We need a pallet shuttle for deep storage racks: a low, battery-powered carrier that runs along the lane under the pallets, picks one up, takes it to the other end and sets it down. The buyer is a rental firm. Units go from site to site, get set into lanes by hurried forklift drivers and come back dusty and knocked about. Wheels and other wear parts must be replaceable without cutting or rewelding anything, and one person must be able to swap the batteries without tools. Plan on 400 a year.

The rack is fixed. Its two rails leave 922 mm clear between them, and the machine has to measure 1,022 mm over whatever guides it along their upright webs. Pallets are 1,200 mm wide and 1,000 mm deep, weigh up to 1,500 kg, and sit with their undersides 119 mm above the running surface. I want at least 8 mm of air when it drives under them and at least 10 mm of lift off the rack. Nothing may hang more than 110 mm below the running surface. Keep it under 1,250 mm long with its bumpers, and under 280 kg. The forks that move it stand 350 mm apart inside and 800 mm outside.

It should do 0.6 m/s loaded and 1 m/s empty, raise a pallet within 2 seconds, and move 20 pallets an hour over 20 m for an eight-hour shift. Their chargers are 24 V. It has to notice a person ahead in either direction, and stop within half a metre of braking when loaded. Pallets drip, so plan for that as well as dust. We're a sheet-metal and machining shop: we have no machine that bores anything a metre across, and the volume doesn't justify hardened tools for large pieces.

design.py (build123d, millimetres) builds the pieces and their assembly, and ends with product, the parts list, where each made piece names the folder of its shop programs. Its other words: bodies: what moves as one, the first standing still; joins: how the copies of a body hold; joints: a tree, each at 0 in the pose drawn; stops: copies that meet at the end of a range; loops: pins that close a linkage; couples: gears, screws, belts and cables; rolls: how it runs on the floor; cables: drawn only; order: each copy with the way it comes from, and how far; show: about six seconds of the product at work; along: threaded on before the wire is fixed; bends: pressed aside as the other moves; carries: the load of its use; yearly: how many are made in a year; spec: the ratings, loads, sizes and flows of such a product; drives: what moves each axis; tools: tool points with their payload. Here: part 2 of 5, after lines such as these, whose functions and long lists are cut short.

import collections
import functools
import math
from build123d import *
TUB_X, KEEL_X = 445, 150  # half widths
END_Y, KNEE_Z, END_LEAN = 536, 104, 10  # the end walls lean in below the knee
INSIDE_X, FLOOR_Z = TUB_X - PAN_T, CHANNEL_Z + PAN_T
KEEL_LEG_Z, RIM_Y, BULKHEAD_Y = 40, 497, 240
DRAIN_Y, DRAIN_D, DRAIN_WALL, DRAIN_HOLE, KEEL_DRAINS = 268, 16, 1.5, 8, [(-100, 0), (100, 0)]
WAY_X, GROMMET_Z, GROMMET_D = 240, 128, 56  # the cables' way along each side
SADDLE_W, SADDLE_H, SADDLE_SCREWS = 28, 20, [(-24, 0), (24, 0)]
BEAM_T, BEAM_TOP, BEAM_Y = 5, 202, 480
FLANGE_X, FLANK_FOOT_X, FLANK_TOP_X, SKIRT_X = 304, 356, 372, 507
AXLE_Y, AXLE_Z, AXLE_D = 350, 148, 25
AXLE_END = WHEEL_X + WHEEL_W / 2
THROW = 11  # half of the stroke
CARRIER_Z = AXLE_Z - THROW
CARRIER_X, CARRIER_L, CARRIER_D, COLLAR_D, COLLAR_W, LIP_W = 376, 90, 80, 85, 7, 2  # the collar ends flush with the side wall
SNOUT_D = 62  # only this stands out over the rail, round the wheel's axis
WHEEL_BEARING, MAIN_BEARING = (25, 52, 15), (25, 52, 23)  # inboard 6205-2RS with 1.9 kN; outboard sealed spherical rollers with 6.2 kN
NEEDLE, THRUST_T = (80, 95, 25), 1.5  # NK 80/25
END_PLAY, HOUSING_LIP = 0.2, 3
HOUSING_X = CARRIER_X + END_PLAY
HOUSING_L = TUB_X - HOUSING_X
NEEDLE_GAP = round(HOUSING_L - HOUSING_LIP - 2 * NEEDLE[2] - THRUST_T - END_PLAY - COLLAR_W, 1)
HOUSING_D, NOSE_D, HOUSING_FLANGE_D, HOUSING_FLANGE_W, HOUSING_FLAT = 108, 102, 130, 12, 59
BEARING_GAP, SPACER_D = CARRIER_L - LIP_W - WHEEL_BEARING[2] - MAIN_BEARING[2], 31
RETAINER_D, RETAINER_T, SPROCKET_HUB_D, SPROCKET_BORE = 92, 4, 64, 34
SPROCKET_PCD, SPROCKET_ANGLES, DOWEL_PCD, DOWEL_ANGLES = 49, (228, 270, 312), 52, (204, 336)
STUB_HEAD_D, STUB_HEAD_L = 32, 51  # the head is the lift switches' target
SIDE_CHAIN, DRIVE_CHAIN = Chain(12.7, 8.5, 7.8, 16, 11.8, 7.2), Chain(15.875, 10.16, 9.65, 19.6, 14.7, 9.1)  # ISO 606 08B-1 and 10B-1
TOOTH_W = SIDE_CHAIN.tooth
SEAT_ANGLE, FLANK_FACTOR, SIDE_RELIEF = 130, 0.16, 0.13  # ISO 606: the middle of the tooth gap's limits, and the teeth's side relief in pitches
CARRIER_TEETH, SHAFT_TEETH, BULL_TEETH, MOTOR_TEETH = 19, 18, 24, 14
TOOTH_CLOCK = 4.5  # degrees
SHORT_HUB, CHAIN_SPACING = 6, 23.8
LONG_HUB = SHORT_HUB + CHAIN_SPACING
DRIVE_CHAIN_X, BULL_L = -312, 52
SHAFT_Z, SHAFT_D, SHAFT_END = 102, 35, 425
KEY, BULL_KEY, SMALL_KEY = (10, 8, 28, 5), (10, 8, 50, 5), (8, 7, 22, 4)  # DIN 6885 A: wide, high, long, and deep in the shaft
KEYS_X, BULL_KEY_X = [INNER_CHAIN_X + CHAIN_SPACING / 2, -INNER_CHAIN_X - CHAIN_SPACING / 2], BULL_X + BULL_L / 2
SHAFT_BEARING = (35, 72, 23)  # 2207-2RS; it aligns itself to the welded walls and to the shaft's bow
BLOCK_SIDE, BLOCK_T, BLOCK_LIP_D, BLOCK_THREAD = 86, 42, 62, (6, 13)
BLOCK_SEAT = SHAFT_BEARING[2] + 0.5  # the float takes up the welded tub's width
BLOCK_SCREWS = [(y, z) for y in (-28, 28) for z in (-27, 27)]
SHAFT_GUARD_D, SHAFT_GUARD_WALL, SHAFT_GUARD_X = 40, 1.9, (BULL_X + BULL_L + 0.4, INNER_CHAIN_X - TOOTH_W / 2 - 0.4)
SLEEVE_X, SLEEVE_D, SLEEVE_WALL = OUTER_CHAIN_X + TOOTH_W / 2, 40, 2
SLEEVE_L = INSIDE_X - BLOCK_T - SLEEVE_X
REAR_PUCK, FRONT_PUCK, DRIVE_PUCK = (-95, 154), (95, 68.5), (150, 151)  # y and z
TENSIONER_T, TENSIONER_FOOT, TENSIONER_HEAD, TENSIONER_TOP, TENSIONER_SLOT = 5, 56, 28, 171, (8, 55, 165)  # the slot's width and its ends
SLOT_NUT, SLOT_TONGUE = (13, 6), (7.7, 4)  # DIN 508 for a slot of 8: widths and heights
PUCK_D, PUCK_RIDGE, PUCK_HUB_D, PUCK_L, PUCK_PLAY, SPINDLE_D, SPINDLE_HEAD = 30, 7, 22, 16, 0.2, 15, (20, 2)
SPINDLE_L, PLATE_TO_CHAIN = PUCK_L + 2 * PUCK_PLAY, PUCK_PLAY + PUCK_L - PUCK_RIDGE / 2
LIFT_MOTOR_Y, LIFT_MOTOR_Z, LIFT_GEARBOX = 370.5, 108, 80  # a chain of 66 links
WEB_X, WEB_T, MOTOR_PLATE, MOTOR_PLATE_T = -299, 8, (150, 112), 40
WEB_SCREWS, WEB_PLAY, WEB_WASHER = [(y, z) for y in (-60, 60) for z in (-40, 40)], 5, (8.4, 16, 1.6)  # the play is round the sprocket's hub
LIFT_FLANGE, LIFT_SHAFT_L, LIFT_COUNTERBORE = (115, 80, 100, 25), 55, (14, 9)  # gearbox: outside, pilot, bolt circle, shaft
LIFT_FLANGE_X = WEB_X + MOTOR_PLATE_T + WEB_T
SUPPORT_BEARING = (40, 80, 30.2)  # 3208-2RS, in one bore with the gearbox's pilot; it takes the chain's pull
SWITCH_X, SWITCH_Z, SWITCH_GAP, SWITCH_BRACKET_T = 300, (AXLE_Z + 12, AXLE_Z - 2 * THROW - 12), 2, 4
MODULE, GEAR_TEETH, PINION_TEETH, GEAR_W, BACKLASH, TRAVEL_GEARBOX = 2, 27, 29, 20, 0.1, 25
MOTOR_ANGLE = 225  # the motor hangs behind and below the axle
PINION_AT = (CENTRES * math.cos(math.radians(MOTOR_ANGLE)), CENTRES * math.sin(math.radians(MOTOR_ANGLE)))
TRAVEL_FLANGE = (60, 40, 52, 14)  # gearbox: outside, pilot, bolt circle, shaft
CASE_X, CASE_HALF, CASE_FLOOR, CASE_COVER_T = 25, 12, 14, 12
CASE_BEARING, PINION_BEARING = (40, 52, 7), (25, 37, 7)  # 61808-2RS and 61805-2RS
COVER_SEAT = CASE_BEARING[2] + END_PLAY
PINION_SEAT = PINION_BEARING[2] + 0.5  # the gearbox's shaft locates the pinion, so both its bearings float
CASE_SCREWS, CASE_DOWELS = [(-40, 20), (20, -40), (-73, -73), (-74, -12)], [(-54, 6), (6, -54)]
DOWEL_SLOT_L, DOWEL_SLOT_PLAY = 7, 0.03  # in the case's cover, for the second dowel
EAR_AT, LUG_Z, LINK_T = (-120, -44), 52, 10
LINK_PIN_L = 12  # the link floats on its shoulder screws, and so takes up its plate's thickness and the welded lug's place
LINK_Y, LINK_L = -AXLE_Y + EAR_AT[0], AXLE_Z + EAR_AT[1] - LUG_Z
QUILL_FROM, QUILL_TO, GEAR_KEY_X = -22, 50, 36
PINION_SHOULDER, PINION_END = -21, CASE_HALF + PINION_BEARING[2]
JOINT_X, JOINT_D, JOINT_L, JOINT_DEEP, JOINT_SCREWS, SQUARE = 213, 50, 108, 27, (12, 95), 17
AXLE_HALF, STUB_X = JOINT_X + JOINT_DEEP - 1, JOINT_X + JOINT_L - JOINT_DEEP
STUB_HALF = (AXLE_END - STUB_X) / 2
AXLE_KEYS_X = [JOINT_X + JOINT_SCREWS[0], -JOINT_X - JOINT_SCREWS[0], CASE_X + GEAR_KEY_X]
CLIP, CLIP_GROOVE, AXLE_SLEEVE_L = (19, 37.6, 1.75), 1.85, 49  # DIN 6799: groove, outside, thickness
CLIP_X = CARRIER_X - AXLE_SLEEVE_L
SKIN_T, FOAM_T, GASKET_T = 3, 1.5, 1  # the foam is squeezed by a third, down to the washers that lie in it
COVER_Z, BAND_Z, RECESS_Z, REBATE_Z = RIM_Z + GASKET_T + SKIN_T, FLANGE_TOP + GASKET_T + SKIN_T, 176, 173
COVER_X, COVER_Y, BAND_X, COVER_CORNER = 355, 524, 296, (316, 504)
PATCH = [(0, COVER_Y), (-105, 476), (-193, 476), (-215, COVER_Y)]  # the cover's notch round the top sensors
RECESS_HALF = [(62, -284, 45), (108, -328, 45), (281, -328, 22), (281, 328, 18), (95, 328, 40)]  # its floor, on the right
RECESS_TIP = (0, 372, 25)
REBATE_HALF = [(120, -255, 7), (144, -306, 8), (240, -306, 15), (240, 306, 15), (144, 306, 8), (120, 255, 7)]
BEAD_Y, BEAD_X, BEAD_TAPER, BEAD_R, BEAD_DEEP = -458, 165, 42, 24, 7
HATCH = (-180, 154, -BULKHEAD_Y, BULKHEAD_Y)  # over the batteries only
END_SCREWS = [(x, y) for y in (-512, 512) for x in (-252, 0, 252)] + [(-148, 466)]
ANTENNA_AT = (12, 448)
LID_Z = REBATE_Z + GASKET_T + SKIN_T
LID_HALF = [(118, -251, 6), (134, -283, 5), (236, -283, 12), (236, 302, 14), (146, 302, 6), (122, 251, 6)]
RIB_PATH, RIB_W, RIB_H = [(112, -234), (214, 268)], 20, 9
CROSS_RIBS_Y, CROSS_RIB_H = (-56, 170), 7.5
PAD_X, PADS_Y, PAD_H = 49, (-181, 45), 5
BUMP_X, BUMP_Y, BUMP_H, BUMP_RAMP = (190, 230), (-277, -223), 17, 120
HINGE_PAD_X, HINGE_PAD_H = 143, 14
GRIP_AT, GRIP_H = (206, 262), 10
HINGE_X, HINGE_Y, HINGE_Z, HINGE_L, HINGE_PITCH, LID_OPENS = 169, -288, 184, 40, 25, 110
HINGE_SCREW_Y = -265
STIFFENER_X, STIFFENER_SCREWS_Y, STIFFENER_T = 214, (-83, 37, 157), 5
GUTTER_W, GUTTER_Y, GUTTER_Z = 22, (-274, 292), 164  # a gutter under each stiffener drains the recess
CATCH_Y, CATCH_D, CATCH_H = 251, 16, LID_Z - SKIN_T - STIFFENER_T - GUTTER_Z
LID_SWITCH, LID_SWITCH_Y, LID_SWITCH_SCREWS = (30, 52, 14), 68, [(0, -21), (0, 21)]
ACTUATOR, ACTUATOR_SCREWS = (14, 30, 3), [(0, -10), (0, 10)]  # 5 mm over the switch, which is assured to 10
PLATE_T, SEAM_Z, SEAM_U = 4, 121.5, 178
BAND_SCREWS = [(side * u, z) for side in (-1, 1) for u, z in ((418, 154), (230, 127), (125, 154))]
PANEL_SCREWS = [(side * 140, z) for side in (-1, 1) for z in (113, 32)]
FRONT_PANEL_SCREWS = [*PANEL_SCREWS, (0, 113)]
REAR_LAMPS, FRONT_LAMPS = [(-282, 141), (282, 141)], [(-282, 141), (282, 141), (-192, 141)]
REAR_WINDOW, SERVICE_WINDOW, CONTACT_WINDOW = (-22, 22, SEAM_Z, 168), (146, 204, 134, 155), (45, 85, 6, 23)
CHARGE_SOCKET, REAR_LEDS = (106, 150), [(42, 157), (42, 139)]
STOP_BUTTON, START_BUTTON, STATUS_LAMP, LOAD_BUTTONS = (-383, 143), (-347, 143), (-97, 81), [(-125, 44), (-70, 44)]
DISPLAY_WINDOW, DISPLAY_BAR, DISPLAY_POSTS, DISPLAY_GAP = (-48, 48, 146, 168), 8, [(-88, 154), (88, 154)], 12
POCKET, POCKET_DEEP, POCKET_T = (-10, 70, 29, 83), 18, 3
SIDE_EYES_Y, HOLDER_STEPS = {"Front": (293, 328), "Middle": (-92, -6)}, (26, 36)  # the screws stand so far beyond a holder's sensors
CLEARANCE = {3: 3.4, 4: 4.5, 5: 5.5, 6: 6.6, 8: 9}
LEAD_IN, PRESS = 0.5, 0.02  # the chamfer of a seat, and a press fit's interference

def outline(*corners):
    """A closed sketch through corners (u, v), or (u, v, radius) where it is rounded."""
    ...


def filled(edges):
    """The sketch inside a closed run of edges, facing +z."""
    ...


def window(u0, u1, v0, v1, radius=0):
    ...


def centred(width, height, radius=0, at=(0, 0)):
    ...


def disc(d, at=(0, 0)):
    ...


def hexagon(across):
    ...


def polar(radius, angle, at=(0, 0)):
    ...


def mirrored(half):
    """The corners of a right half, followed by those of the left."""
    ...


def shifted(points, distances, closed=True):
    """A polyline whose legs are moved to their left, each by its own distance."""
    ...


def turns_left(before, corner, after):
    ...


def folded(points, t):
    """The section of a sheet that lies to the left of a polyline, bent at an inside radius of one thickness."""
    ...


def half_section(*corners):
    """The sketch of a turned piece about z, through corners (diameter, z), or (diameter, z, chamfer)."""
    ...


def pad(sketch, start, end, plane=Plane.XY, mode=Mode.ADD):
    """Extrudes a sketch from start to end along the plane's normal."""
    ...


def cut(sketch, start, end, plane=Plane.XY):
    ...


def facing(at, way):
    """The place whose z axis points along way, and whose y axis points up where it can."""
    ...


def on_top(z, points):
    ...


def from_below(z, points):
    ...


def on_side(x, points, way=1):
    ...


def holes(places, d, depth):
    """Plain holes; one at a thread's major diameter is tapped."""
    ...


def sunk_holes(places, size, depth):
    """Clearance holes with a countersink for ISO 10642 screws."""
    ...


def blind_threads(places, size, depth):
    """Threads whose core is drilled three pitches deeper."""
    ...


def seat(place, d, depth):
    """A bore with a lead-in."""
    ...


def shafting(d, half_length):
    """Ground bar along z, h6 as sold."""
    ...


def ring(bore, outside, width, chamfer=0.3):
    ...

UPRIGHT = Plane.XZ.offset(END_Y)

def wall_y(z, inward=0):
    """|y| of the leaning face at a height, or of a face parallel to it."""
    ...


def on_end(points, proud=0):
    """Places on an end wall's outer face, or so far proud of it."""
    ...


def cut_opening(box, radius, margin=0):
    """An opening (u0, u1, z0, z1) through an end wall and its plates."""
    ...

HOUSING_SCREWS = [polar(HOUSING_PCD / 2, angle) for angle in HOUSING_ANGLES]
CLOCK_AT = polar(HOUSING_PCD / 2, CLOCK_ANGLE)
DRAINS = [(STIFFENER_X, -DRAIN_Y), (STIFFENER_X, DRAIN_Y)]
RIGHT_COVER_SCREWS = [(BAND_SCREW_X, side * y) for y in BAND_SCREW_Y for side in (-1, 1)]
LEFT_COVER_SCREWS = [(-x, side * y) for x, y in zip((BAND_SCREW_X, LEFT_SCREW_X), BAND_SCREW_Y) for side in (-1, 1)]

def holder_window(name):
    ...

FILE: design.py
def make_drive_axle():
    """The middle length, between the two universal joints."""
    with BuildPart() as axle:
        revolve(Rot(0, 90, 0) * shafting(AXLE_D, AXLE_HALF), Axis.X)
        for x in AXLE_KEYS_X:
            cut(key_outline(SMALL_KEY, x), AXLE_D / 2 - SMALL_KEY[3], AXLE_D)
    return axle.part


def stub_square():
    return centred(SQUARE, SQUARE, 1.5)


def make_drive_stub():
    """Pushed in from outside, through the bearings and into a joint; a clip and a sleeve then hold it."""
    groove = CLIP_X - STUB_X - STUB_HALF
    with BuildPart() as stub:
        revolve(shafting(AXLE_D, STUB_HALF), Axis.Z)
        cut(disc(AXLE_D + 1) - stub_square(), -STUB_HALF, JOINT_DEEP - STUB_HALF)
        cut(disc(AXLE_D + 1) - disc(CLIP[0]), groove - CLIP_GROOVE, groove)
    return stub.part


def make_axle_sleeve():
    return ring(AXLE_D + 0.2, SPACER_D, AXLE_SLEEVE_L, 0.5)


def make_stub_clip():
    with BuildPart() as clip:
        add(make_tube(*CLIP))
        cut(centred(CLIP[0] - 1, CLIP[1], at=(0, -CLIP[1] / 2)), 0, CLIP[2])
    return clip.part


def make_universal_joint():
    """DIN 808: a keyed hub and a square one."""
    hub, centre, block = JOINT_DEEP + 9, JOINT_L / 2, 26
    with BuildPart() as joint:
        for plane, start, end in ((Plane.YZ, 0, centre + 12), (Plane.XZ, centre - 12, JOINT_L)):
            pad(window(-12, 12, start, end, 11), -JOINT_D / 2, JOINT_D / 2, plane)
        cut(centred(block, block), hub, JOINT_L - hub)
        pad(centred(block, block), centre - 13, centre + 13)
        for start in (0, JOINT_L - hub):
            pad(disc(JOINT_D), start, start + hub)
        revolve(half_section((0, 0), (JOINT_D, 0, 1), (JOINT_D, JOINT_L, 1), (0, JOINT_L)), Axis.Z, mode=Mode.INTERSECT)
        seat(from_below(0, [(0, 0)])[0], AXLE_D + 0.02, JOINT_DEEP)
        cut(window(-SMALL_KEY[0] / 2 - 0.01, SMALL_KEY[0] / 2 + 0.01, 0, key_top(AXLE_D, SMALL_KEY) + 0.3), 0, JOINT_DEEP)
        cut(centred(SQUARE + 0.1, SQUARE + 0.1), JOINT_L - JOINT_DEEP - 3, JOINT_L)
        holes([facing((0, JOINT_D / 2, z), (0, 1, 0)) for z in JOINT_SCREWS], 6, JOINT_D / 2)
    return joint.part


def make_stub_axle():
    end = AXLE_END - CARRIER_X
    with BuildPart() as stub:
        revolve(half_section((0, -STUB_HEAD_L), (STUB_HEAD_D, -STUB_HEAD_L, 1), (STUB_HEAD_D, 0), (AXLE_D, 0), (AXLE_D, end, 1), (0, end)), Axis.Z)
    return stub.part


def make_housing():
    """Its nose pilots in the side wall, and ends flush with it; the flat on the flange clears the beam."""
    wall = INSIDE_X - HOUSING_X
    back = wall - HOUSING_FLANGE_W
    with BuildPart() as housing:
        revolve(half_section((CARRIER_D + 2, 0, 0.5), (HOUSING_D, 0, 1), (HOUSING_D, back), (HOUSING_FLANGE_D, back, 0.5), (HOUSING_FLANGE_D, wall, 0.5), (NOSE_D, wall),
                             (NOSE_D, HOUSING_L, 0.5), (NEEDLE[1] - PRESS, HOUSING_L, 0.5), (NEEDLE[1] - PRESS, HOUSING_LIP), (CARRIER_D + 2, HOUSING_LIP)), Axis.Z)
        cut(window(-HOUSING_D / 2, HOUSING_D / 2, HOUSING_FLAT, HOUSING_FLANGE_D), back, wall)
        holes(on_top(wall, HOUSING_SCREWS), 6, HOUSING_FLANGE_W)
        holes(on_top(wall, [CLOCK_AT]), DOWEL_D - PRESS, HOUSING_FLANGE_W)
    return housing.part


def make_needle_spacer():
    return ring(88, NEEDLE[1] - 0.2, NEEDLE_GAP, 0.5)


def make_thrust_washer():
    """Between the carrier's collar and the outer needle bearing's ring."""
    return make_tube(CARRIER_D + 0.5, NEEDLE[1] - 0.5, THRUST_T)


SPROCKET_SCREWS = [polar(SPROCKET_PCD / 2, angle) for angle in SPROCKET_ANGLES]
SPROCKET_DOWELS = [polar(DOWEL_PCD / 2, angle) for angle in DOWEL_ANGLES]
DOWEL_D, DOWEL_IN, SPROCKET_THREAD, LIP_D = 5, 9, (6, 16), 46


def carrier_blank(length=CARRIER_L):
    collar = TUB_X - COLLAR_W - CARRIER_X
    return half_section((0, 0), (CARRIER_D, 0, 1), (CARRIER_D, collar), (COLLAR_D, collar, 0.5), (COLLAR_D, length), (0, length))


def make_carrier():
    """The eccentric: its outside is the needles' track, and the wheel's bearings sit one throw above its axis."""
    snout, floor = TUB_X - CARRIER_X, CARRIER_L - LIP_W
    with BuildPart() as carrier:
        revolve(carrier_blank(snout), Axis.Z)
        revolve(Pos(0, THROW) * half_section((0, snout), (SNOUT_D, snout), (SNOUT_D, CARRIER_L, 1), (0, CARRIER_L)), Axis((0, THROW, 0), (0, 0, 1)))
        seat(from_below(0, [(0, THROW)])[0], WHEEL_BEARING[1], floor)
        holes(on_top(CARRIER_L, [(0, THROW)]), LIP_D, LIP_W)
        blind_threads(from_below(0, SPROCKET_SCREWS), *SPROCKET_THREAD)
        holes(from_below(0, SPROCKET_DOWELS), DOWEL_D - PRESS, DOWEL_IN + 2)
    return carrier.part


def make_outer_spacer():
    return ring(LIP_D, WHEEL_BEARING[1] - 0.2, BEARING_GAP, 0.5)


def make_inner_spacer():
    return ring(AXLE_D + 0.2, SPACER_D, BEARING_GAP, 0.5)


def make_retainer():
    """Shuts the wheel's bearings in, and is the carrier's inner thrust face."""
    with BuildPart() as retainer:
        pad(disc(RETAINER_D), -RETAINER_T, 0)
        holes(on_top(0, [(0, THROW)]), LIP_D, RETAINER_T)
        holes(on_top(0, SPROCKET_SCREWS), CLEARANCE[6], RETAINER_T)
        holes(on_top(0, SPROCKET_DOWELS), CLEARANCE[5], RETAINER_T)
    return retainer.part


# ======================================================================== lift drive

def pitch_radius(teeth, chain=SIDE_CHAIN):
    return chain.pitch / 2 / math.sin(math.pi / teeth)


def tip_diameter(teeth, chain=SIDE_CHAIN):
    return round(2 * pitch_radius(teeth, chain) + 0.55 * chain.roller)


def seats(teeth, chain, at, clock):
    """The centres of the rollers on a sprocket; the first is clock degrees past the top."""
    return [polar(pitch_radius(teeth, chain), 90 + clock + k * 360 / teeth, at) for k in range(teeth)]


def sprocket_teeth(teeth, chain=SIDE_CHAIN):
    """ISO 606: a seat round each roller, and flanks that open from it toward the tips."""
    root, radius, tip, step = chain.roller / 2 + 0.1, pitch_radius(teeth, chain), tip_diameter(teeth, chain) / 2, 360 / teeth
    half_seat, flank = (SEAT_ANGLE - 90 / teeth) / 2, FLANK_FACTOR * chain.roller * (teeth + 2)
    struck = Vector(polar(root + flank, 180 - half_seat, (radius, 0)))
    at_tip = math.degrees(math.atan2(struck.Y, struck.X) - math.acos((tip ** 2 + struck.length ** 2 - flank ** 2) / (2 * tip * struck.length)))
    edges = []
    for angle in (90 + k * step for k in range(teeth)):
        flanks = []
        for way in (-1, 1):
            foot, centre = (Vector(polar(reach, angle + way * (180 - half_seat), polar(radius, angle))) for reach in (root, root + flank))
            top = Vector(polar(tip, angle + way * at_tip))
            flanks.append((foot, centre + ((foot + top) / 2 - centre).normalized() * flank, top))
        edges += [Edge.make_three_point_arc(*flanks[0][::-1]), Edge.make_three_point_arc(flanks[0][0], polar(radius - root, angle), flanks[1][0]),
                  Edge.make_three_point_arc(*flanks[1]), Edge.make_three_point_arc(flanks[1][2], polar(tip, angle + step / 2), polar(tip, angle + step - at_tip))]
    return filled(edges)


def sprocket_rim(teeth, chain, start, bore=0):
    """The half section of a sprocket's rim. ISO 606: it narrows toward the tips at a radius of one pitch, and leads the link plates in."""
    tip, relief, end = tip_diameter(teeth, chain) / 2, SIDE_RELIEF * chain.pitch, start + chain.tooth
    foot = tip - math.sqrt(relief * (2 * chain.pitch - relief))
    sides = [Edge.make_tangent_arc((foot, z), (1, 0), (tip, z + way * relief)) for z, way in ((start, 1), (end, -1))]
    web = Wire.make_polygon([(foot, start), (bore / 2, start), (bore / 2, end), (foot, end)], close=False)
    return Plane.XZ * filled([*web.edges(), *sides, Edge.make_line(sides[0] @ 1, sides[1] @ 1)])


def cut_tooth_gaps(teeth, chain, start, clock=0):
    cut(disc(tip_diameter(teeth, chain) + 2) - Rot(0, 0, clock) * sprocket_teeth(teeth, chain), start, start + chain.tooth)


def carrier_sprocket_blank(hub):
    return half_section((0, -hub), (SPROCKET_HUB_D, -hub), (SPROCKET_HUB_D, 0), (0, 0)) + sprocket_rim(CARRIER_TEETH, SIDE_CHAIN, -hub - TOOTH_W)


def carrier_sprocket(hub, clock):
    """Dowelled and screwed to a carrier through the retainer; the axle passes through it off centre."""
    face = -hub - TOOTH_W
    with BuildPart() as sprocket:
        revolve(carrier_sprocket_blank(hub), Axis.Z)
        cut_tooth_gaps(CARRIER_TEETH, SIDE_CHAIN, face, clock)
        holes(on_top(0, [(0, THROW)]), SPROCKET_BORE, -face)
        holes(on_top(0, SPROCKET_SCREWS), CLEARANCE[6], -face)
        holes(on_top(0, SPROCKET_DOWELS), DOWEL_D, DOWEL_IN)
    return sprocket.part


def make_short_sprocket():
    return carrier_sprocket(SHORT_HUB, TOOTH_CLOCK)


def make_long_sprocket():
    return carrier_sprocket(LONG_HUB, -TOOTH_CLOCK)


def key_top(d, key):
    """How far a key stands from its shaft's axis."""
    return d / 2 + key[1] - key[3]


def stock_sprocket(teeth, chain, rims, hub_d, length):
    """A catalogue sprocket with a finished bore, a DIN 6885 keyway and a set screw over the key."""
    with BuildPart() as sprocket:
        pad(disc(hub_d), 0, length)
        for start in rims:
            revolve(sprocket_rim(teeth, chain, start), Axis.Z)
            cut_tooth_gaps(teeth, chain, start)
        cut(disc(SHAFT_D + 0.02), 0, length)
        cut(window(-KEY[0] / 2 - 0.01, KEY[0] / 2 + 0.01, 0, KEY_TOP + 0.3), 0, length)
        holes([facing((0, hub_d / 2, length / 2), (0, 1, 0))], 6, hub_d / 2)
    return sprocket.part


KEY_TOP, SMALL_KEY_TOP, SHAFT_HUB_D, BULL_HUB_D, MOTOR_HUB_D = key_top(SHAFT_D, KEY), key_top(AXLE_D, SMALL_KEY), 56, 62, 47
SMALL_KEYWAY = (SMALL_KEY[0], SMALL_KEY_TOP + 0.3)  # in a hub: its width, and its top from the axis
OUTPUT_SHOULDER = 5  # of a gearbox's shaft, from the flange
MOTOR_HUB_FROM = OUTPUT_SHOULDER + 1  # the support bearing locates the sprocket, so its hub ends clear of the shoulder
MOTOR_TEETH_Z = LIFT_FLANGE_X - DRIVE_CHAIN_X - DRIVE_CHAIN.tooth / 2
MOTOR_SCREW_Z = (MOTOR_PLATE_T + LIFT_SHAFT_L) / 2


def make_twin_sprocket():
    return stock_sprocket(SHAFT_TEETH, SIDE_CHAIN, (0, CHAIN_SPACING), SHAFT_HUB_D, CHAIN_SPACING + TOOTH_W)


def make_bull_sprocket():
    return stock_sprocket(BULL_TEETH, DRIVE_CHAIN, (0,), BULL_HUB_D, BULL_L)


MOTOR_BORE, MOTOR_JOURNAL = LIFT_FLANGE[3] + 0.02, SUPPORT_BEARING[0] + PRESS


def motor_sprocket_blank():
    bore, journal, face = MOTOR_BORE, MOTOR_JOURNAL, MOTOR_TEETH_Z + DRIVE_CHAIN.tooth
    hub = half_section((bore, MOTOR_HUB_FROM, 0.5), (journal, MOTOR_HUB_FROM, 1), (journal, MOTOR_PLATE_T), (MOTOR_HUB_D, MOTOR_PLATE_T), (MOTOR_HUB_D, face), (bore, face, 0.5))
    return hub + sprocket_rim(MOTOR_TEETH, DRIVE_CHAIN, MOTOR_TEETH_Z, MOTOR_HUB_D)


def make_motor_sprocket():
    """It runs in the support bearing, and the gearbox's shaft only turns it. Its teeth are hardened; z = 0 is the gearbox's flange."""
    face = MOTOR_TEETH_Z + DRIVE_CHAIN.tooth
    with BuildPart() as sprocket:
        revolve(motor_sprocket_blank(), Axis.Z)
        cut_tooth_gaps(MOTOR_TEETH, DRIVE_CHAIN, MOTOR_TEETH_Z)
        cut(window(0, SMALL_KEYWAY[1], -SMALL_KEYWAY[0] / 2, SMALL_KEYWAY[0] / 2), 0, face)
        holes(on_side(MOTOR_HUB_D / 2, [(0, MOTOR_SCREW_Z)]), 6, MOTOR_HUB_D / 2)
    return sprocket.part


def chain_run(chain, *corners):
    """The pins between two seated rollers; the links at both ends have the true pitch."""
    run = Wire.make_polygon(corners, close=False)
    links, between = round(run.length / chain.pitch) - 2, run.length - 2 * chain.pitch
    return [run @ ((chain.pitch + between * k / links) / run.length) for k in range(links + 1)]

def roller_chain(chain, sprockets, puck, clocks=(0, 0)):
    """An endless chain, as one piece: anticlockwise round two sprockets (teeth, centre), and back over a puck."""
    puck, reach = Vector(puck), (PUCK_D + chain.roller) / 2
    wheels = [(pitch_radius(teeth, chain), Vector(at)) for teeth, at in sprockets] + [(-reach, puck)]
    leaving = [math.atan2((b - a).Y, (b - a).X) - math.asin((s - r) / (b - a).length) - math.pi / 2 for (r, a), (s, b) in zip(wheels, wheels[1:] + wheels[:1])]
    seated = []
    for k, (teeth, at) in enumerate(sprockets):
        wrap = (leaving[k] - leaving[k - 1]) % math.tau + math.tau / teeth
        along = lambda point: (math.atan2(point[1] - at[1], point[0] - at[0]) - leaving[k - 1] + math.pi / teeth) % math.tau
        seated.append([Vector(point) for point in sorted(seats(teeth, chain, at, clocks[k]), key=along) if along(point) <= wrap])
    slack = chain_run(chain, seated[1][-1], puck - Vector(polar(reach, math.degrees(leaving[2]))), seated[0][0])
    pressed = min(slack, key=lambda pin: (pin - puck).length)
    slack[slack.index(pressed)] = puck + (pressed - puck).normalized() * reach
    pins = [*seated[0], *chain_run(chain, seated[0][-1], seated[1][0]), *seated[1], *slack]
    sides = []
    for way in (1, -1):
        outward = lambda a, b: (b - a).normalized().cross(Vector(0, 0, way))
        waist = lambda a, b: (a + b) / 2 + outward(a, b) * 0.36 * chain.high
        threes = zip(pins[-1:] + pins[:-1], pins, pins[1:] + pins[:1])
        sides.append(filled([Edge.make_three_point_arc(waist(a, b), b + outward(a, c) * chain.high / 2, waist(b, c)) for a, b, c in threes]))
    with BuildPart() as part:
        for way in (1, -1):
            pad(sides[0] - sides[1], *sorted((way * chain.inside / 2, way * chain.outside / 2)))
        with Locations(*pins):
            Cylinder(chain.roller / 2, chain.inside)
    return part.part


def make_side_chain():
    """To a rear carrier; its lower run pulls."""
    return roller_chain(SIDE_CHAIN, [(CARRIER_TEETH, (-AXLE_Y, CARRIER_Z)), (SHAFT_TEETH, (0, SHAFT_Z))], REAR_PUCK, (TOOTH_CLOCK, 0))


def make_front_side_chain():
    """To a front carrier; its upper run pulls."""
    return roller_chain(SIDE_CHAIN, [(CARRIER_TEETH, (AXLE_Y, CARRIER_Z)), (SHAFT_TEETH, (0, SHAFT_Z))], FRONT_PUCK, (-TOOTH_CLOCK, 0))


def make_drive_chain():
    """Its lower run pulls."""
    return roller_chain(DRIVE_CHAIN, [(BULL_TEETH, (0, SHAFT_Z)), (MOTOR_TEETH, (LIFT_MOTOR_Y, LIFT_MOTOR_Z))], DRIVE_PUCK)


def key_outline(key, x=0):
    return centred(key[2], key[0], key[0] / 2, (x, 0))


SHAFT_KEYS = [*((KEY, x) for x in KEYS_X), (BULL_KEY, BULL_KEY_X)]


def make_lift_shaft():
    """Across the tub, between the two batteries."""
    with BuildPart() as shaft:
        revolve(Rot(0, 90, 0) * shafting(SHAFT_D, SHAFT_END), Axis.X)
        for key, x in SHAFT_KEYS:
            cut(key_outline(key, x), SHAFT_D / 2 - key[3], SHAFT_D)
    return shaft.part


def make_key(size):
    with BuildPart() as key:
        pad(key_outline(size), 0, size[1])
    return key.part


def make_shaft_guard():
    """A loose pipe on the lift shaft: a lead or a hand that touches it stops it."""
    return make_tube(SHAFT_GUARD_D - 2 * SHAFT_GUARD_WALL, SHAFT_GUARD_D, SHAFT_GUARD_X[1] - SHAFT_GUARD_X[0])


def make_shaft_sleeve():
    with BuildPart() as sleeve:
        pad(disc(SLEEVE_D), 0, SLEEVE_L)
        cut(disc(SLEEVE_D - 2 * SLEEVE_WALL), 0, SLEEVE_L)
    return sleeve.part


def block_outline():
    return centred(BLOCK_SIDE, BLOCK_SIDE, 10)


def make_bearing_block():
    with BuildPart() as block:
        pad(block_outline(), 0, BLOCK_T)
        seat(from_below(0, [(0, 0)])[0], SHAFT_BEARING[1], BLOCK_SEAT)
        holes(on_top(BLOCK_T, [(0, 0)]), BLOCK_LIP_D, BLOCK_T)
        blind_threads(on_top(BLOCK_T, BLOCK_SCREWS), *BLOCK_THREAD)
    return block.part


def make_tensioner_plate():
    """Welded to the floor beside a chain; a puck is moved along its slot until the slack run is tight."""
    width, low, high = TENSIONER_SLOT
    with BuildPart() as plate:
        pad(outline(*mirrored([(TENSIONER_FOOT / 2, FLOOR_Z), (TENSIONER_HEAD / 2, TENSIONER_TOP, 6)])), -TENSIONER_T, 0)
        cut(window(-width / 2, width / 2, low, high, 1), -TENSIONER_T, 0)
    return plate.part


def make_tensioner_slider():
    """A T-slot nut behind the plate; its tongue keeps it from turning, so that one key sets the chain."""
    side, height = SLOT_NUT
    with BuildPart() as slider:
        pad(centred(side, side, 1), -height, 0)
        pad(centred(SLOT_TONGUE[0], side), 0, SLOT_TONGUE[1])
        holes(on_top(SLOT_TONGUE[1], [(0, 0)]), 6, height + SLOT_TONGUE[1])
    return slider.part


def make_tensioner_spindle():
    """The screw clamps it to the plate, steel on steel."""
    head_d, top = SPINDLE_HEAD[0], SPINDLE_L + SPINDLE_HEAD[1]
    with BuildPart() as spindle:
        revolve(half_section((CLEARANCE[6], 0), (SPINDLE_D, 0, 0.5), (SPINDLE_D, SPINDLE_L), (head_d, SPINDLE_L), (head_d, top, 0.5), (CLEARANCE[6], top)), Axis.Z)
    return spindle.part


def make_tensioner_puck():
    """Its ridge runs on the chain's rollers, between the link plates."""
    bore, ridge = SPINDLE_D + PUCK_PLAY, PUCK_L - PUCK_RIDGE
    with BuildPart() as puck:
        revolve(half_section((bore, 0, 0.5), (PUCK_HUB_D, 0, 0.5), (PUCK_HUB_D, ridge), (PUCK_D, ridge, 0.5), (PUCK_D, PUCK_L, 0.5), (bore, PUCK_L, 0.5)), Axis.Z)
    return puck.part


def flange_screws(flange, turned=45, at=(0, 0)):
    return [polar(flange[2] / 2, turned + angle, at) for angle in range(0, 360, 90)]


def motor_plate_outline():
    return centred(*MOTOR_PLATE, 10)


PLATE_BORE, PLATE_PILOT = SUPPORT_BEARING[1] - PRESS, (LIFT_FLANGE[1] + 0.02, 5)


def make_motor_plate():
    """Holds the gearbox and the support bearing in one bore."""
    with BuildPart() as plate:
        pad(motor_plate_outline(), 0, MOTOR_PLATE_T)
        seat(Pos(0, 0, MOTOR_PLATE_T), PLATE_BORE, MOTOR_PLATE_T)
        seat(from_below(0, [(0, 0)])[0], *PLATE_PILOT)
        holes(on_top(MOTOR_PLATE_T, flange_screws(LIFT_FLANGE)), CLEARANCE[8], MOTOR_PLATE_T)
        holes(on_top(MOTOR_PLATE_T, flange_screws(LIFT_FLANGE)), *LIFT_COUNTERBORE)
        holes(on_top(MOTOR_PLATE_T, WEB_SCREWS), CLEARANCE[8], MOTOR_PLATE_T)
    return plate.part


MOTOR_D, MOTOR_L, BRAKE_L, LIFT_GEARBOX_L, TRAVEL_GEARBOX_L = 80, 105, 55, 130, 68
MOTOR_SOCKETS, SOCKET_REACH = (18, -16), 54  # for power, and for brake and encoder, from the motor's back end
ENCODER_SOCKET = -45  # of the travel motor's safety encoder, likewise


def gearmotor(flange, gearbox, screw, turned):
    """Planetary gearbox, 0.23 kW AC motor, spring-applied brake and encoder, behind the flange face at z = 0."""
    motor_end, end = -gearbox - MOTOR_L, -gearbox - MOTOR_L - BRAKE_L
    with BuildPart() as unit:
        revolve(half_section((0, 3), (flange[1], 3, 0.5), (flange[1], 0), (flange[0], 0, 0.5), (flange[0], 14 - gearbox), (MOTOR_D - 6, 14 - gearbox), (MOTOR_D - 6, 10 - gearbox),
                             (MOTOR_D, 10 - gearbox), (MOTOR_D, motor_end, 1), (MOTOR_D - 6, motor_end), (MOTOR_D - 6, end + 20, 1), (56, end + 20), (56, end, 3), (0, end)), Axis.Z)
        for step in MOTOR_SOCKETS:
            pad(disc(20, (0, motor_end + step)), -SOCKET_REACH, 0, Plane.YZ)
        holes(on_top(3, [(0, 0)]), flange[3] + 5.1, 23)
        holes(on_top(0, flange_screws(flange, turned)), screw, 2 * screw + 2)
    return unit.part


def gearmotor_output(flange, length, keyway, thread=0):
    """With its key, for a hub's keyway."""
    with BuildPart() as output:
        revolve(half_section((0, -19.9), (flange[3] + 5, -19.9), (flange[3] + 5, OUTPUT_SHOULDER), (flange[3], OUTPUT_SHOULDER), (flange[3], length, 0.5), (0, length)), Axis.Z)
        pad(centred(keyway[0], length - 9, keyway[0] / 2, (0, length / 2 + 3)), 0.3 - keyway[1], 0, Plane.XZ)
        if thread:
            holes(on_top(length, [(0, 0)]), thread, 14)
    return output.part


def make_lift_gearmotor():
    return gearmotor(LIFT_FLANGE, LIFT_GEARBOX_L, 8, 45)


def make_lift_output():
    return gearmotor_output(LIFT_FLANGE, LIFT_SHAFT_L, SMALL_KEYWAY)


def make_switch_bracket():
    """Holds the two lift switches opposite the head of the right stub axle; it shares a cable saddle's screws."""
    with BuildPart() as bracket:
        pad(folded([(WAY_X - SWITCH_X - 34, 0), (0, 0), (0, SWITCH_Z[0] + 14 - FLOOR_Z)], SWITCH_BRACKET_T), -20, 20, Plane.XZ)
        holes(on_top(SWITCH_BRACKET_T, [(WAY_X - SWITCH_X + x, y) for x, y in SADDLE_SCREWS]), CLEARANCE[5], SWITCH_BRACKET_T)
        holes(on_side(0, [(0, z - FLOOR_Z) for z in SWITCH_Z]), 12.4, SWITCH_BRACKET_T)
    return bracket.part


# ======================================================================== travel drive

def gear_teeth(teeth):
    """Involute teeth of 20 degrees, the first on the x axis."""
    pitch = MODULE * teeth / 2
    base, root, tip = pitch * math.cos(math.radians(20)), pitch - 1.25 * MODULE, pitch + MODULE
    involute = lambda radius: math.tan(math.acos(base / radius)) - math.acos(base / radius)
    half = lambda radius: math.degrees((math.pi * MODULE / 2 - BACKLASH) / (2 * pitch) + involute(pitch) - involute(radius))
    radii, edges = [base + (tip - base) * k / 4 for k in range(5)], []
    for angle in (k * 360 / teeth for k in range(teeth)):
        rising, falling = ([polar(radius, angle + way * half(radius)) for radius in radii] for way in (-1, 1))
        edges += [Edge.make_line(polar(root, angle - half(base)), rising[0]), Edge.make_spline(rising), Edge.make_three_point_arc(rising[-1], polar(tip, angle), falling[-1]),
                  Edge.make_spline(falling[::-1]), Edge.make_line(falling[0], polar(root, angle + half(base))),
                  Edge.make_three_point_arc(polar(root, angle + half(base)), polar(root, angle + 180 / teeth), polar(root, angle + 360 / teeth - half(base)))]
    return filled(edges)


GEAR_BORE, GEAR_JOURNAL = AXLE_D + 0.03, CASE_BEARING[0] + PRESS
PINION_BORE, PINION_JOURNAL = TRAVEL_FLANGE[3] + 0.02, PINION_BEARING[0] + PRESS / 2  # k5


def gear_blank(teeth, bore, journal, start, end):
    """A gear between two journals, with a shoulder for each bearing."""
    half, tip, shoulder = GEAR_W / 2, MODULE * (teeth + 2), round(journal) + 3
    return half_section((bore, start, 0.5), (journal, start, 0.5), (journal, -CASE_HALF), (shoulder, -CASE_HALF), (shoulder, -half), (tip, -half), (tip, half), (shoulder, half),
                        (shoulder, CASE_HALF), (journal, CASE_HALF), (journal, end, 0.5), (bore, end, 0.5))


def axle_gear_blank():
    return gear_blank(GEAR_TEETH, GEAR_BORE, GEAR_JOURNAL, QUILL_FROM, QUILL_TO)


GEAR_TURN, PINION_TURN = MOTOR_ANGLE - 10 * 360 / GEAR_TEETH, MOTOR_ANGLE  # a tooth faces a gap, and the axle's keys lie on top


def make_axle_gear():
    """A hollow quill, keyed to the axle; the gear case hangs on its journals."""
    with BuildPart() as gear:
        revolve(axle_gear_blank(), Axis.Z)
        cut(disc(MODULE * (GEAR_TEETH + 4)) - gear_teeth(GEAR_TEETH), -GEAR_W / 2, GEAR_W / 2)
        cut(window(0, SMALL_KEYWAY[1], -SMALL_KEYWAY[0] / 2, SMALL_KEYWAY[0] / 2), QUILL_FROM, QUILL_TO)
        holes(on_side(GEAR_JOURNAL / 2, [(0, GEAR_KEY_X)]), 5, GEAR_JOURNAL / 2)
    return gear.part


def pinion_blank():
    return gear_blank(PINION_TEETH, PINION_BORE, PINION_JOURNAL, PINION_SHOULDER, PINION_END)


PINION_KEY = (5, TRAVEL_FLANGE[3] / 2 + 2.3)  # DIN 6885: the keyway's width, and its top from the axis


def make_pinion():
    """It runs in two bearings of its own, so that the gearbox's shaft bears no tooth force."""
    with BuildPart() as pinion:
        revolve(pinion_blank(), Axis.Z)
        cut(disc(MODULE * (PINION_TEETH + 4)) - gear_teeth(PINION_TEETH), -GEAR_W / 2, GEAR_W / 2)
        cut(window(0, PINION_KEY[1], -PINION_KEY[0] / 2, PINION_KEY[0] / 2), PINION_SHOULDER, PINION_END)
    return pinion.part


def case_outline(ear):
    back = [(-84, -9, 12), (-84, -84, 14)]
    if ear:
        back = [(-84, -9, 12), (EAR_AT[0] - 12, EAR_AT[1] + 10, 8), (EAR_AT[0] - 12, EAR_AT[1] - 12, 10), (-84, EAR_AT[1] - 16, 8), back[1]]
    return outline((35, 35, 35), (-40, 35, 20), *back, (-5, -84, 20), (35, -44, 15))


GEAR_ROOM, PINION_ROOM = MODULE * (GEAR_TEETH + 2) + 3, MODULE * (PINION_TEETH + 2) + 4
CASE_LIP_D, PINION_LIP_D, PILOT, COUNTERBORE, CASE_THREAD, EAR_THREAD = 48, 33, (TRAVEL_FLANGE[1] + 0.02, 3.5), (9.5, 5.5), (5, 12), (8, 17)
CASE_SEATS, COVER_SEATS = ([((0, 0), CASE_BEARING[1], depth, CASE_LIP_D), (PINION_AT, PINION_BEARING[1], PINION_SEAT, PINION_LIP_D)] for depth in (CASE_BEARING[2], COVER_SEAT))
FILLER_AT = polar(27, MOTOR_ANGLE - 90, PINION_AT)
TRAVEL_SCREWS = flange_screws(TRAVEL_FLANGE, MOTOR_ANGLE + 45, PINION_AT)


def make_gear_case():
    """Carries the travel gearmotor; its ear takes the torque link. 20 g of fluid gear grease, NLGI 00, half fill it behind the bearings' seals."""
    back = -CASE_HALF - CASE_FLOOR
    with BuildPart() as case:
        pad(case_outline(True), back, CASE_HALF)
        cut(disc(GEAR_ROOM) + disc(PINION_ROOM, PINION_AT), -CASE_HALF, CASE_HALF)
        for at, d, depth, lip in CASE_SEATS:
            seat(Pos(*at, -CASE_HALF), d, depth)
            holes(on_top(-CASE_HALF, [at]), lip, CASE_FLOOR)
        seat(from_below(back, [PINION_AT])[0], *PILOT)
        holes(on_top(-CASE_HALF, TRAVEL_SCREWS), CLEARANCE[5], CASE_FLOOR)
        holes(on_top(-CASE_HALF, TRAVEL_SCREWS), *COUNTERBORE)
        blind_threads(on_top(CASE_HALF, CASE_SCREWS), *CASE_THREAD)
        blind_threads(on_top(CASE_HALF, [EAR_AT]), *EAR_THREAD)
        holes(on_top(CASE_HALF, CASE_DOWELS), DOWEL_D - PRESS, DOWEL_IN + 2)
    return case.part


def dowel_slot():
    """It points at the first dowel, so that the two dowels' distance may stray."""
    (x0, y0), (x1, y1), width = *CASE_DOWELS, DOWEL_D + DOWEL_SLOT_PLAY
    return Pos(x1, y1) * Rot(0, 0, math.degrees(math.atan2(y1 - y0, x1 - x0))) * centred(DOWEL_SLOT_L, width, width / 2)


def make_case_cover():
    """One dowel locates it in a reamed hole, and the other clocks it in a slot."""
    with BuildPart() as cover:
        pad(case_outline(False), 0, CASE_COVER_T)
        for at, d, depth, lip in COVER_SEATS:
            seat(from_below(0, [at])[0], d, depth)
            holes(from_below(0, [at]), lip, CASE_COVER_T)
        holes(from_below(0, [FILLER_AT]), 6, CASE_COVER_T)
        holes(from_below(0, CASE_SCREWS), CLEARANCE[5], CASE_COVER_T)
        holes(from_below(0, CASE_DOWELS[:1]), DOWEL_D, CASE_COVER_T)
        cut(dowel_slot(), 0, CASE_COVER_T)
    return cover.part


def make_travel_gearmotor():
    with BuildPart() as unit:
        add(gearmotor(TRAVEL_FLANGE, TRAVEL_GEARBOX_L, 5, MOTOR_ANGLE + 45))
        pad(disc(14, (0, ENCODER_SOCKET - TRAVEL_GEARBOX_L - MOTOR_L)), -SOCKET_REACH, 0, Plane.YZ)
    return unit.part


def make_travel_output():
    return gearmotor_output(TRAVEL_FLANGE, 35, PINION_KEY, 5)


def make_torque_link():
    with BuildPart() as link:
        pad(centred(24, LINK_L + 24, 12, (0, LINK_L / 2)), 0, LINK_T)
        holes(on_top(LINK_T, [(0, 0), (0, LINK_L)]), 10.1, LINK_T)
    return link.part


def make_shoulder_screw():  # ISO 7379
    with BuildPart() as screw:
        revolve(half_section((0, -13), (8, -13, 0.6), (8, 0), (10, 0), (10, LINK_PIN_L), (16, LINK_PIN_L), (16, LINK_PIN_L + 7, 0.6), (0, LINK_PIN_L + 7)), Axis.Z)
        cut(hexagon(5), LINK_PIN_L + 3, LINK_PIN_L + 8)
    return screw.part


# ======================================================================== cover and lid

def drafted(corners, runs, level, other, inset):
    """A solid that has the outline corners (anticlockwise) at level, and widens toward the height other by each leg's run per mm.
    With inset it is the far face of a sheet: a boss (other below level) shrinks, and a hollow grows."""
    grow = inset if other > level else -inset
    convex = [turns_left(*three) for three in zip(corners[-1:] + corners[:-1], corners, corners[1:] + corners[:1])]
    sketches = []
    for z in (level - inset, other):
        out = [-run * (z - level) * math.copysign(1, other - level) - grow * math.hypot(1, run) for run in runs]
        rounded = [(*point, corner[2] + (grow if left else -grow)) for point, corner, left in zip(shifted(corners, out), corners, convex)]
        sketches.append(Plane.XY.offset(z) * outline(*rounded))
    return Solid.make_loft([sketch.wire() for sketch in sketches], ruled=True)


def level_edges(part, z, half_x, half_y):
    """The edges at height z that lie within a rectangle about the origin."""
    within = lambda box: abs(box.min.Z - z) + abs(box.max.Z - z) < 1e-3 and max(-box.min.X, box.max.X) < half_x and max(-box.min.Y, box.max.Y) < half_y
    return [edge for edge in part.edges() if within(edge.bounding_box())]


@functools.cache
def cover_form(inset):
    """All that lies under the cover's top face (inset 0), or under its underside (one thickness): the forming tool."""
    reach_x, reach_y, base = COVER_X + 15, COVER_Y + 15, GUTTER_Z - 10
    step = shifted([(reach_x, BAND_Z), (BAND_X + 5, BAND_Z), (BAND_X - 3, COVER_Z), (0, COVER_Z)], [inset] * 3, closed=False)
    right = mirrored(RECESS_HALF)
    recess = [*right[:5], RECESS_TIP, *right[5:]]
    runs = [0.5 if abs(a[0] - b[0]) < 1 else 1.55 for a, b in zip(recess, recess[1:] + recess[:1])]
    axis_z, radius = COVER_Z - BEAD_DEEP + BEAD_R, BEAD_R + inset
    with BuildPart() as form:
        pad(outline(*mirrored([(reach_x, base), step[0], (*step[1], 7 - inset), (*step[2], 3 + inset)])), -reach_y, reach_y, Plane.XZ)
        add(drafted(recess, runs, RECESS_Z, COVER_Z + 1, inset), mode=Mode.SUBTRACT)
        fillet(level_edges(form.part, RECESS_Z - inset, BAND_X, reach_y), 6 + inset)
        add(drafted(mirrored(REBATE_HALF), [1.2] * 12, REBATE_Z, RECESS_Z + 1, inset), mode=Mode.SUBTRACT)
        for z, blend in ((REBATE_Z, 3 + inset), (RECESS_Z, 7 - inset)):
            fillet(level_edges(form.part, z - inset, REBATE_HALF[2][0] + 8, REBATE_HALF[3][1] + 8), blend)
        for x in (-STIFFENER_X, STIFFENER_X):  # the gutters
            gutter = [(x + way * GUTTER_W / 2, y, 8) for way, y in zip((-1, 1, 1, -1), sorted(GUTTER_Y * 2))]
            add(drafted(gutter, [0.7] * 4, GUTTER_Z, REBATE_Z + 1, inset), mode=Mode.SUBTRACT)
        for z, blend in ((GUTTER_Z, 3 + inset), (REBATE_Z, 7 - inset)):
            edges = level_edges(form.part, z - inset, STIFFENER_X + GUTTER_W / 2 + 9, GUTTER_Y[1] + 9)
            fillet([edge for edge in edges if abs(edge.center().X) > STIFFENER_X - GUTTER_W], blend)
        with BuildSketch(Plane.XZ.offset(-BEAD_Y)):
            with BuildLine():
                Line((-BEAD_X, axis_z - radius), (BEAD_X, axis_z - radius))
                for side in (-1, 1):
                    nose = TangentArc((side * BEAD_X, axis_z - radius), (side * (BEAD_X + 1.2 * BEAD_TAPER), axis_z - radius + 1.44 * BEAD_DEEP), tangent=(side, 0))
                    Polyline(nose @ 1, ((nose @ 1).X, axis_z), (0, axis_z))
            make_face()
        revolve(axis=Axis((0, BEAD_Y, axis_z), (1, 0, 0)), mode=Mode.SUBTRACT)
        fillet(level_edges(form.part, COVER_Z - inset, BAND_X - 5, reach_y), 6 - inset)
    return form.part


def cover_outline():
    x, y = COVER_CORNER
    right = [(x, -COVER_Y, 4), (x, -y, 8), (COVER_X, -y, 12), (COVER_X, y, 12), (x, y, 8), (x, COVER_Y, 4)]
    return outline(*right, *((*corner, radius) for corner, radius in zip(PATCH, (20, 20, 10, 6))), *mirrored(right)[6:])


def hatch_outline(margin=0):
    x0, x1, y0, y1 = HATCH
    return window(x0 - margin, x1 + margin, y0 - margin, y1 + margin, 8 + margin)


COVER_SCREWS, COVER_HOLE_D = END_SCREWS + RIGHT_COVER_SCREWS + LEFT_COVER_SCREWS, 6.5  # the holes leave room for the cover's growth with heat
HINGE_SCREWS = [(side * HINGE_X + step * HINGE_PITCH / 2, HINGE_SCREW_Y) for side in (1, -1) for step in (-1, 1)]
CATCHES = [(STIFFENER_X, CATCH_Y), (-STIFFENER_X, CATCH_Y)]
SWITCH_SCREWS = [(STIFFENER_X + x, LID_SWITCH_Y + y) for x, y in LID_SWITCH_SCREWS]
GUTTER_HOLES = {DRAIN_HOLE: [(side * x, y) for side in (1, -1) for x, y in DRAINS], CLEARANCE[3]: CATCHES, CLEARANCE[4]: SWITCH_SCREWS}


def make_cover():
    with BuildPart() as cover:
        add(cover_form(0))
        add(cover_form(SKIN_T), mode=Mode.SUBTRACT)
        pad(cover_outline(), 0, BEAM_TOP, mode=Mode.INTERSECT)
        cut(hatch_outline(), 0, BEAM_TOP)
        for name in SIDE_EYES_Y:
            cut(holder_window(name), 0, BEAM_TOP)
        holes(on_top(BAND_Z, COVER_SCREWS), COVER_HOLE_D, 10)
        holes(on_top(BAND_Z, [*HINGE_SCREWS, ANTENNA_AT]), CLEARANCE[4], 30)
        for d, points in GUTTER_HOLES.items():
            holes(on_top(GUTTER_Z, points), d, SKIN_T)
    return cover.part


def rib_x(y):
    (x0, y0), (x1, y1) = RIB_PATH
    return x0 + (x1 - x0) * (y - y0) / (y1 - y0)


def rib_section(height, inset):
    slant = [(RIB_W / 2 + 1.6, -SKIN_T - 1), (RIB_W / 2 - 0.4 * height, height)]
    points = shifted(mirrored(slant), [inset] * 3, closed=False)
    return outline(points[0], (*points[1], 5 - inset), (*points[2], 5 - inset), points[3])


def boss(corners, runs, height, radius, inset):
    """A raised field of the lid: its top's corners (anticlockwise), each flank's run per mm of height, and one radius on all edges."""
    top, foot = LID_Z + height - radius, LID_Z - SKIN_T - 1
    with BuildPart() as field:
        for z in (top, foot):
            with BuildSketch(Plane.XY.offset(z)):
                Polygon(*shifted(corners, [radius * math.hypot(1, run) - run * (LID_Z + height - z) for run in runs]), align=None)
        loft(ruled=True)
        offset(amount=radius - inset)
    return field.part


@functools.cache
def lid_form(inset):
    """As cover_form: a trapezoid rib with two cross ribs and four pads, the hinge bumps and two finger grips."""
    (x0, x1), (y0, y1), (grip_x, grip_y) = BUMP_X, BUMP_Y, GRIP_AT
    with BuildPart() as fields:
        add(boss([(x0, y0), (x1, y0), (x1, y1), (x0, y1)], [0.2, 0.2, BUMP_RAMP / BUMP_H, 0.2], BUMP_H, 8, inset))
        add(boss([(HINGE_PAD_X, y0 + 0.5), (x0 + 15, y0 + 0.5), (x0 + 15, y1 - 3), (HINGE_PAD_X, y1 - 3)], [0.15, 0.2, 0.2, 0.2], HINGE_PAD_H, 4.5, inset))
        add(boss([(grip_x, grip_y), (grip_x + 42, grip_y), (grip_x + 42, grip_y + 52), (grip_x, grip_y + 52)], [2.5, 0.3, 0.3, 2.5], GRIP_H, 7, inset))
        for start, end in zip(PADS_Y, CROSS_RIBS_Y):
            add(boss([(PAD_X, start), (rib_x(start), start), (rib_x(end), end), (PAD_X, end)], [0.5, 0.2, 0.2, 0.5], PAD_H, 4.5, inset))
        mirror(about=Plane.YZ)
    with BuildPart() as form:
        pad(centred(540, 700), LID_Z - 14, LID_Z - inset)
        with BuildLine(Plane.XY.offset(LID_Z)) as path:
            FilletPolyline(*mirrored(RIB_PATH[::-1]), radius=22)
        sweep(Plane(path.line @ 0, x_dir=Vector(0, 0, 1).cross(path.line % 0), z_dir=path.line % 0) * rib_section(RIB_H, inset), path.wire())
        for y in CROSS_RIBS_Y:
            pad(Pos(y, LID_Z) * rib_section(CROSS_RIB_H, inset), -rib_x(y), rib_x(y), Plane.YZ)
        add(fields.part)
    return form.part


def lid_outline():
    notch = [(HINGE_X - HINGE_L / 2 - 1, LID_HALF[1][1], 1), (HINGE_X - HINGE_L / 2 - 1, BUMP_Y[0] + 5.5, 3.5), (HINGE_X + HINGE_L / 2 + 1, BUMP_Y[0] + 5.5, 3.5), (HINGE_X + HINGE_L / 2 + 1, LID_HALF[1][1], 1)]
    return outline(*mirrored([*LID_HALF[:2], *notch, *LID_HALF[2:]]))


STIFFENER_SCREWS = [(side * STIFFENER_X, y) for side in (1, -1) for y in STIFFENER_SCREWS_Y]


def make_lid():
    with BuildPart() as lid:
        add(lid_form(0))
        add(lid_form(SKIN_T), mode=Mode.SUBTRACT)
        pad(lid_outline(), 0, BEAM_TOP, mode=Mode.INTERSECT)
        holes(on_top(BEAM_TOP, HINGE_SCREWS), CLEARANCE[4], 20)
        holes(on_top(LID_Z, STIFFENER_SCREWS), CLEARANCE[3], SKIN_T)
    return lid.part


def make_lid_stiffener():
    """Its front end is the keeper of a magnetic catch; the right one carries the lid switch's actuator."""
    with BuildPart() as bar:
        pad(window(-7, 7, STIFFENER_SCREWS_Y[0] - 15, CATCH_Y + CATCH_D / 2 + 1, 3), -STIFFENER_T, 0)
        holes(on_top(0, [(0, y) for y in STIFFENER_SCREWS_Y] + moved(ACTUATOR_SCREWS, LID_SWITCH_Y)), 3, STIFFENER_T)
    return bar.part


def make_lid_catch():
    """A pot magnet in a gutter; it draws the lid down on to its seal."""
    return ring(3, CATCH_D, CATCH_H)


def make_lid_switch():
    """Under the right gutter; it reads the shut lid's coded actuator through the cover."""
    with BuildPart() as switch:
        pad(centred(*LID_SWITCH[:2], 3), -LID_SWITCH[2], 0)
        holes(on_top(0, LID_SWITCH_SCREWS), 4, 8)
    return switch.part


def make_lid_actuator():
    """It lies against the stiffener with its face z = 0."""
    with BuildPart() as actuator:
        pad(centred(*ACTUATOR[:2], 2), -ACTUATOR[2], 0)
        sunk_holes(from_below(-ACTUATOR[2], ACTUATOR_SCREWS), 3, ACTUATOR[2])
    return actuator.part


LEAF_T, LEAF_TOP, LEAF_FOOT = 3, LID_Z + HINGE_PAD_H - SKIN_T - HINGE_Z, REBATE_Z - HINGE_Z
LEAF_HOLES = [(step * HINGE_PITCH / 2, HINGE_SCREW_Y - HINGE_Y) for step in (-1, 1)]

def make_hinge_base():
    """The cranked leaf on the cover, with the pin and the heel that stops the open lid."""
    heel = [polar(math.hypot(u, v), LID_OPENS + math.degrees(math.atan2(v, u))) for u, v in ((-2, LEAF_TOP), (9, LEAF_TOP), (9, LEAF_TOP + 2), (-2, LEAF_TOP + 2))]
    with BuildPart() as base:
        pad(window(-HINGE_L / 2, HINGE_L / 2, -2, 29, 2), LEAF_FOOT, LEAF_FOOT + LEAF_T)
        for start in (-HINGE_L / 2, HINGE_L / 4):
            pad(disc(2 * LEAF_TOP - 0.2) + window(-2, 1, LEAF_FOOT + 1, 0) + outline(*heel) + window(-4.5, 0, -3, -1), start, start + HINGE_L / 4, Plane.YZ)
        pad(disc(4), -HINGE_L / 4, HINGE_L / 4, Plane.YZ)
        holes(on_top(LEAF_FOOT + LEAF_T, LEAF_HOLES), 4, LEAF_T)
    return base.part


def make_hinge_leaf():
    with BuildPart() as leaf:
        pad(window(-HINGE_L / 2 + 1, HINGE_L / 2 - 1, 5, 29, 2), LEAF_TOP - LEAF_T, LEAF_TOP)
        pad(disc(2 * LEAF_TOP) + window(0, 6, LEAF_TOP - LEAF_T, LEAF_TOP), 0.1 - HINGE_L / 4, HINGE_L / 4 - 0.1, Plane.YZ)
        cut(disc(4.1), -HINGE_L / 4, HINGE_L / 4, Plane.YZ)
        holes(on_top(LEAF_TOP, LEAF_HOLES), 4, LEAF_T)
    return leaf.part


STOP_WASHER = (5.3, 10, GASKET_T)  # ISO 7089


def gasket(sketch, screws, windows=()):
    """Keeps out dust and what drips from a pallet; the tub itself is open at the scanners' slots."""
    with BuildPart() as foam:
        pad(sketch, 0, FOAM_T)
        for opening in windows:
            cut(opening, 0, FOAM_T)
        if screws:
            holes(on_top(FOAM_T, screws), STOP_WASHER[1] + 0.4, FOAM_T)
    return foam.part


def make_lid_seal():
    """The lid's hollow ribs cross it, and would let a failed battery's gas out."""
    return gasket(hatch_outline(10), [], [hatch_outline(1)])


def make_rear_gasket():
    return gasket(window(4 - BAND_X, BAND_X - 4, 1 - COVER_Y, -RIM_Y - 3), [(x, y) for x, y in END_SCREWS if y < 0])


def make_front_gasket():
    edge, inner = COVER_Y - 1, RIM_Y + 3
    corners = [(BAND_X - 4, edge), *((x, y - 1) for x, y in PATCH), (4 - BAND_X, edge), (4 - BAND_X, inner), (-228, inner), (-207, 458), (-100, 458), (-8, inner), (BAND_X - 4, inner)]
    return gasket(outline(*corners), [(x, y) for x, y in END_SCREWS if y > 0])


def make_right_gasket():
    return gasket(window(FLANGE_X + 1, COVER_X - 2, 6 - COVER_CORNER[1], COVER_CORNER[1] - 6), RIGHT_COVER_SCREWS)


def make_left_gasket():
    return gasket(window(2 - COVER_X, -FLANGE_X - 1, 6 - COVER_CORNER[1], COVER_CORNER[1] - 6), LEFT_COVER_SCREWS, [holder_window(name) for name in SIDE_EYES_Y])


# ======================================================================== end plates and their fittings

def band():
    """The upper bar of the T-shaped end plate."""
    half = [(SEAM_U, SEAM_Z + 0.2), (SEAM_U + 8, 113), (411, 120, 18), (431, 155, 8), (424, 163.5, 6), (105, 174, 200)]
    with BuildPart() as part:
        pad(outline(*mirrored(half)), 0, PLATE_T, UPRIGHT)
        sunk_holes(on_end(BAND_SCREWS, PLATE_T), 5, PLATE_T)
    return part.part


def make_rear_band():
    with BuildPart() as part:
        add(band())
        cut(window(*REAR_WINDOW), 0, PLATE_T, UPRIGHT)
        cut_opening(SERVICE_WINDOW, 1.5)
        holes(on_end(REAR_LAMPS, PLATE_T), 14.3, PLATE_T)
        holes(on_end([CHARGE_SOCKET], PLATE_T), 22.3, PLATE_T)
        holes(on_end(REAR_LEDS, PLATE_T), 5, PLATE_T)
    return part.part


def make_front_band():
    _, u1, z0, z1 = DISPLAY_WINDOW
    with BuildPart() as part:
        add(band())
        for side in (-1, 1):
            cut(outline((side * DISPLAY_BAR / 2, z0, 1), (side * u1, z0, 8), (side * u1, z1, 8), (side * DISPLAY_BAR / 2, z1, 1)), 0, PLATE_T, UPRIGHT)
        holes(on_end(FRONT_LAMPS, PLATE_T), 14.3, PLATE_T)
        holes(on_end([STOP_BUTTON, START_BUTTON], PLATE_T), 22.3, PLATE_T)
        sunk_holes(on_end(DISPLAY_POSTS, PLATE_T), 3, PLATE_T)
    return part.part


def panel(screws):
    """The stem of the T, bent over the wall's knee."""
    half = [(KEEL_X, -5), (KEEL_X, 20), (169, KNEE_Z + 2), (172, 112.5, 6), (SEAM_U + 7.8, 112.8), (SEAM_U - 0.1, SEAM_Z)]
    with BuildPart() as part:
        pad(folded([(-wall_y(2), 2), (-END_Y, KNEE_Z), (-END_Y, SEAM_Z)], PLATE_T), -SEAM_U - 10, SEAM_U + 10, Plane.YZ)
        pad(outline(*mirrored(half)), 0, END_Y + 10, Plane.XZ, Mode.INTERSECT)
        sunk_holes(on_end(screws, PLATE_T), 4, PLATE_T)
    return part.part


def make_rear_panel():
    with BuildPart() as part:
        add(panel(PANEL_SCREWS))
        cut_opening((*CONTACT_WINDOW[:2], -5, CONTACT_WINDOW[3]), 1.5)
    return part.part


def make_front_panel():
    with BuildPart() as part:
        add(panel(FRONT_PANEL_SCREWS))
        cut_opening(POCKET, 4)
        holes(on_end([STATUS_LAMP, *LOAD_BUTTONS], PLATE_T), 22.3, PLATE_T)
    return part.part
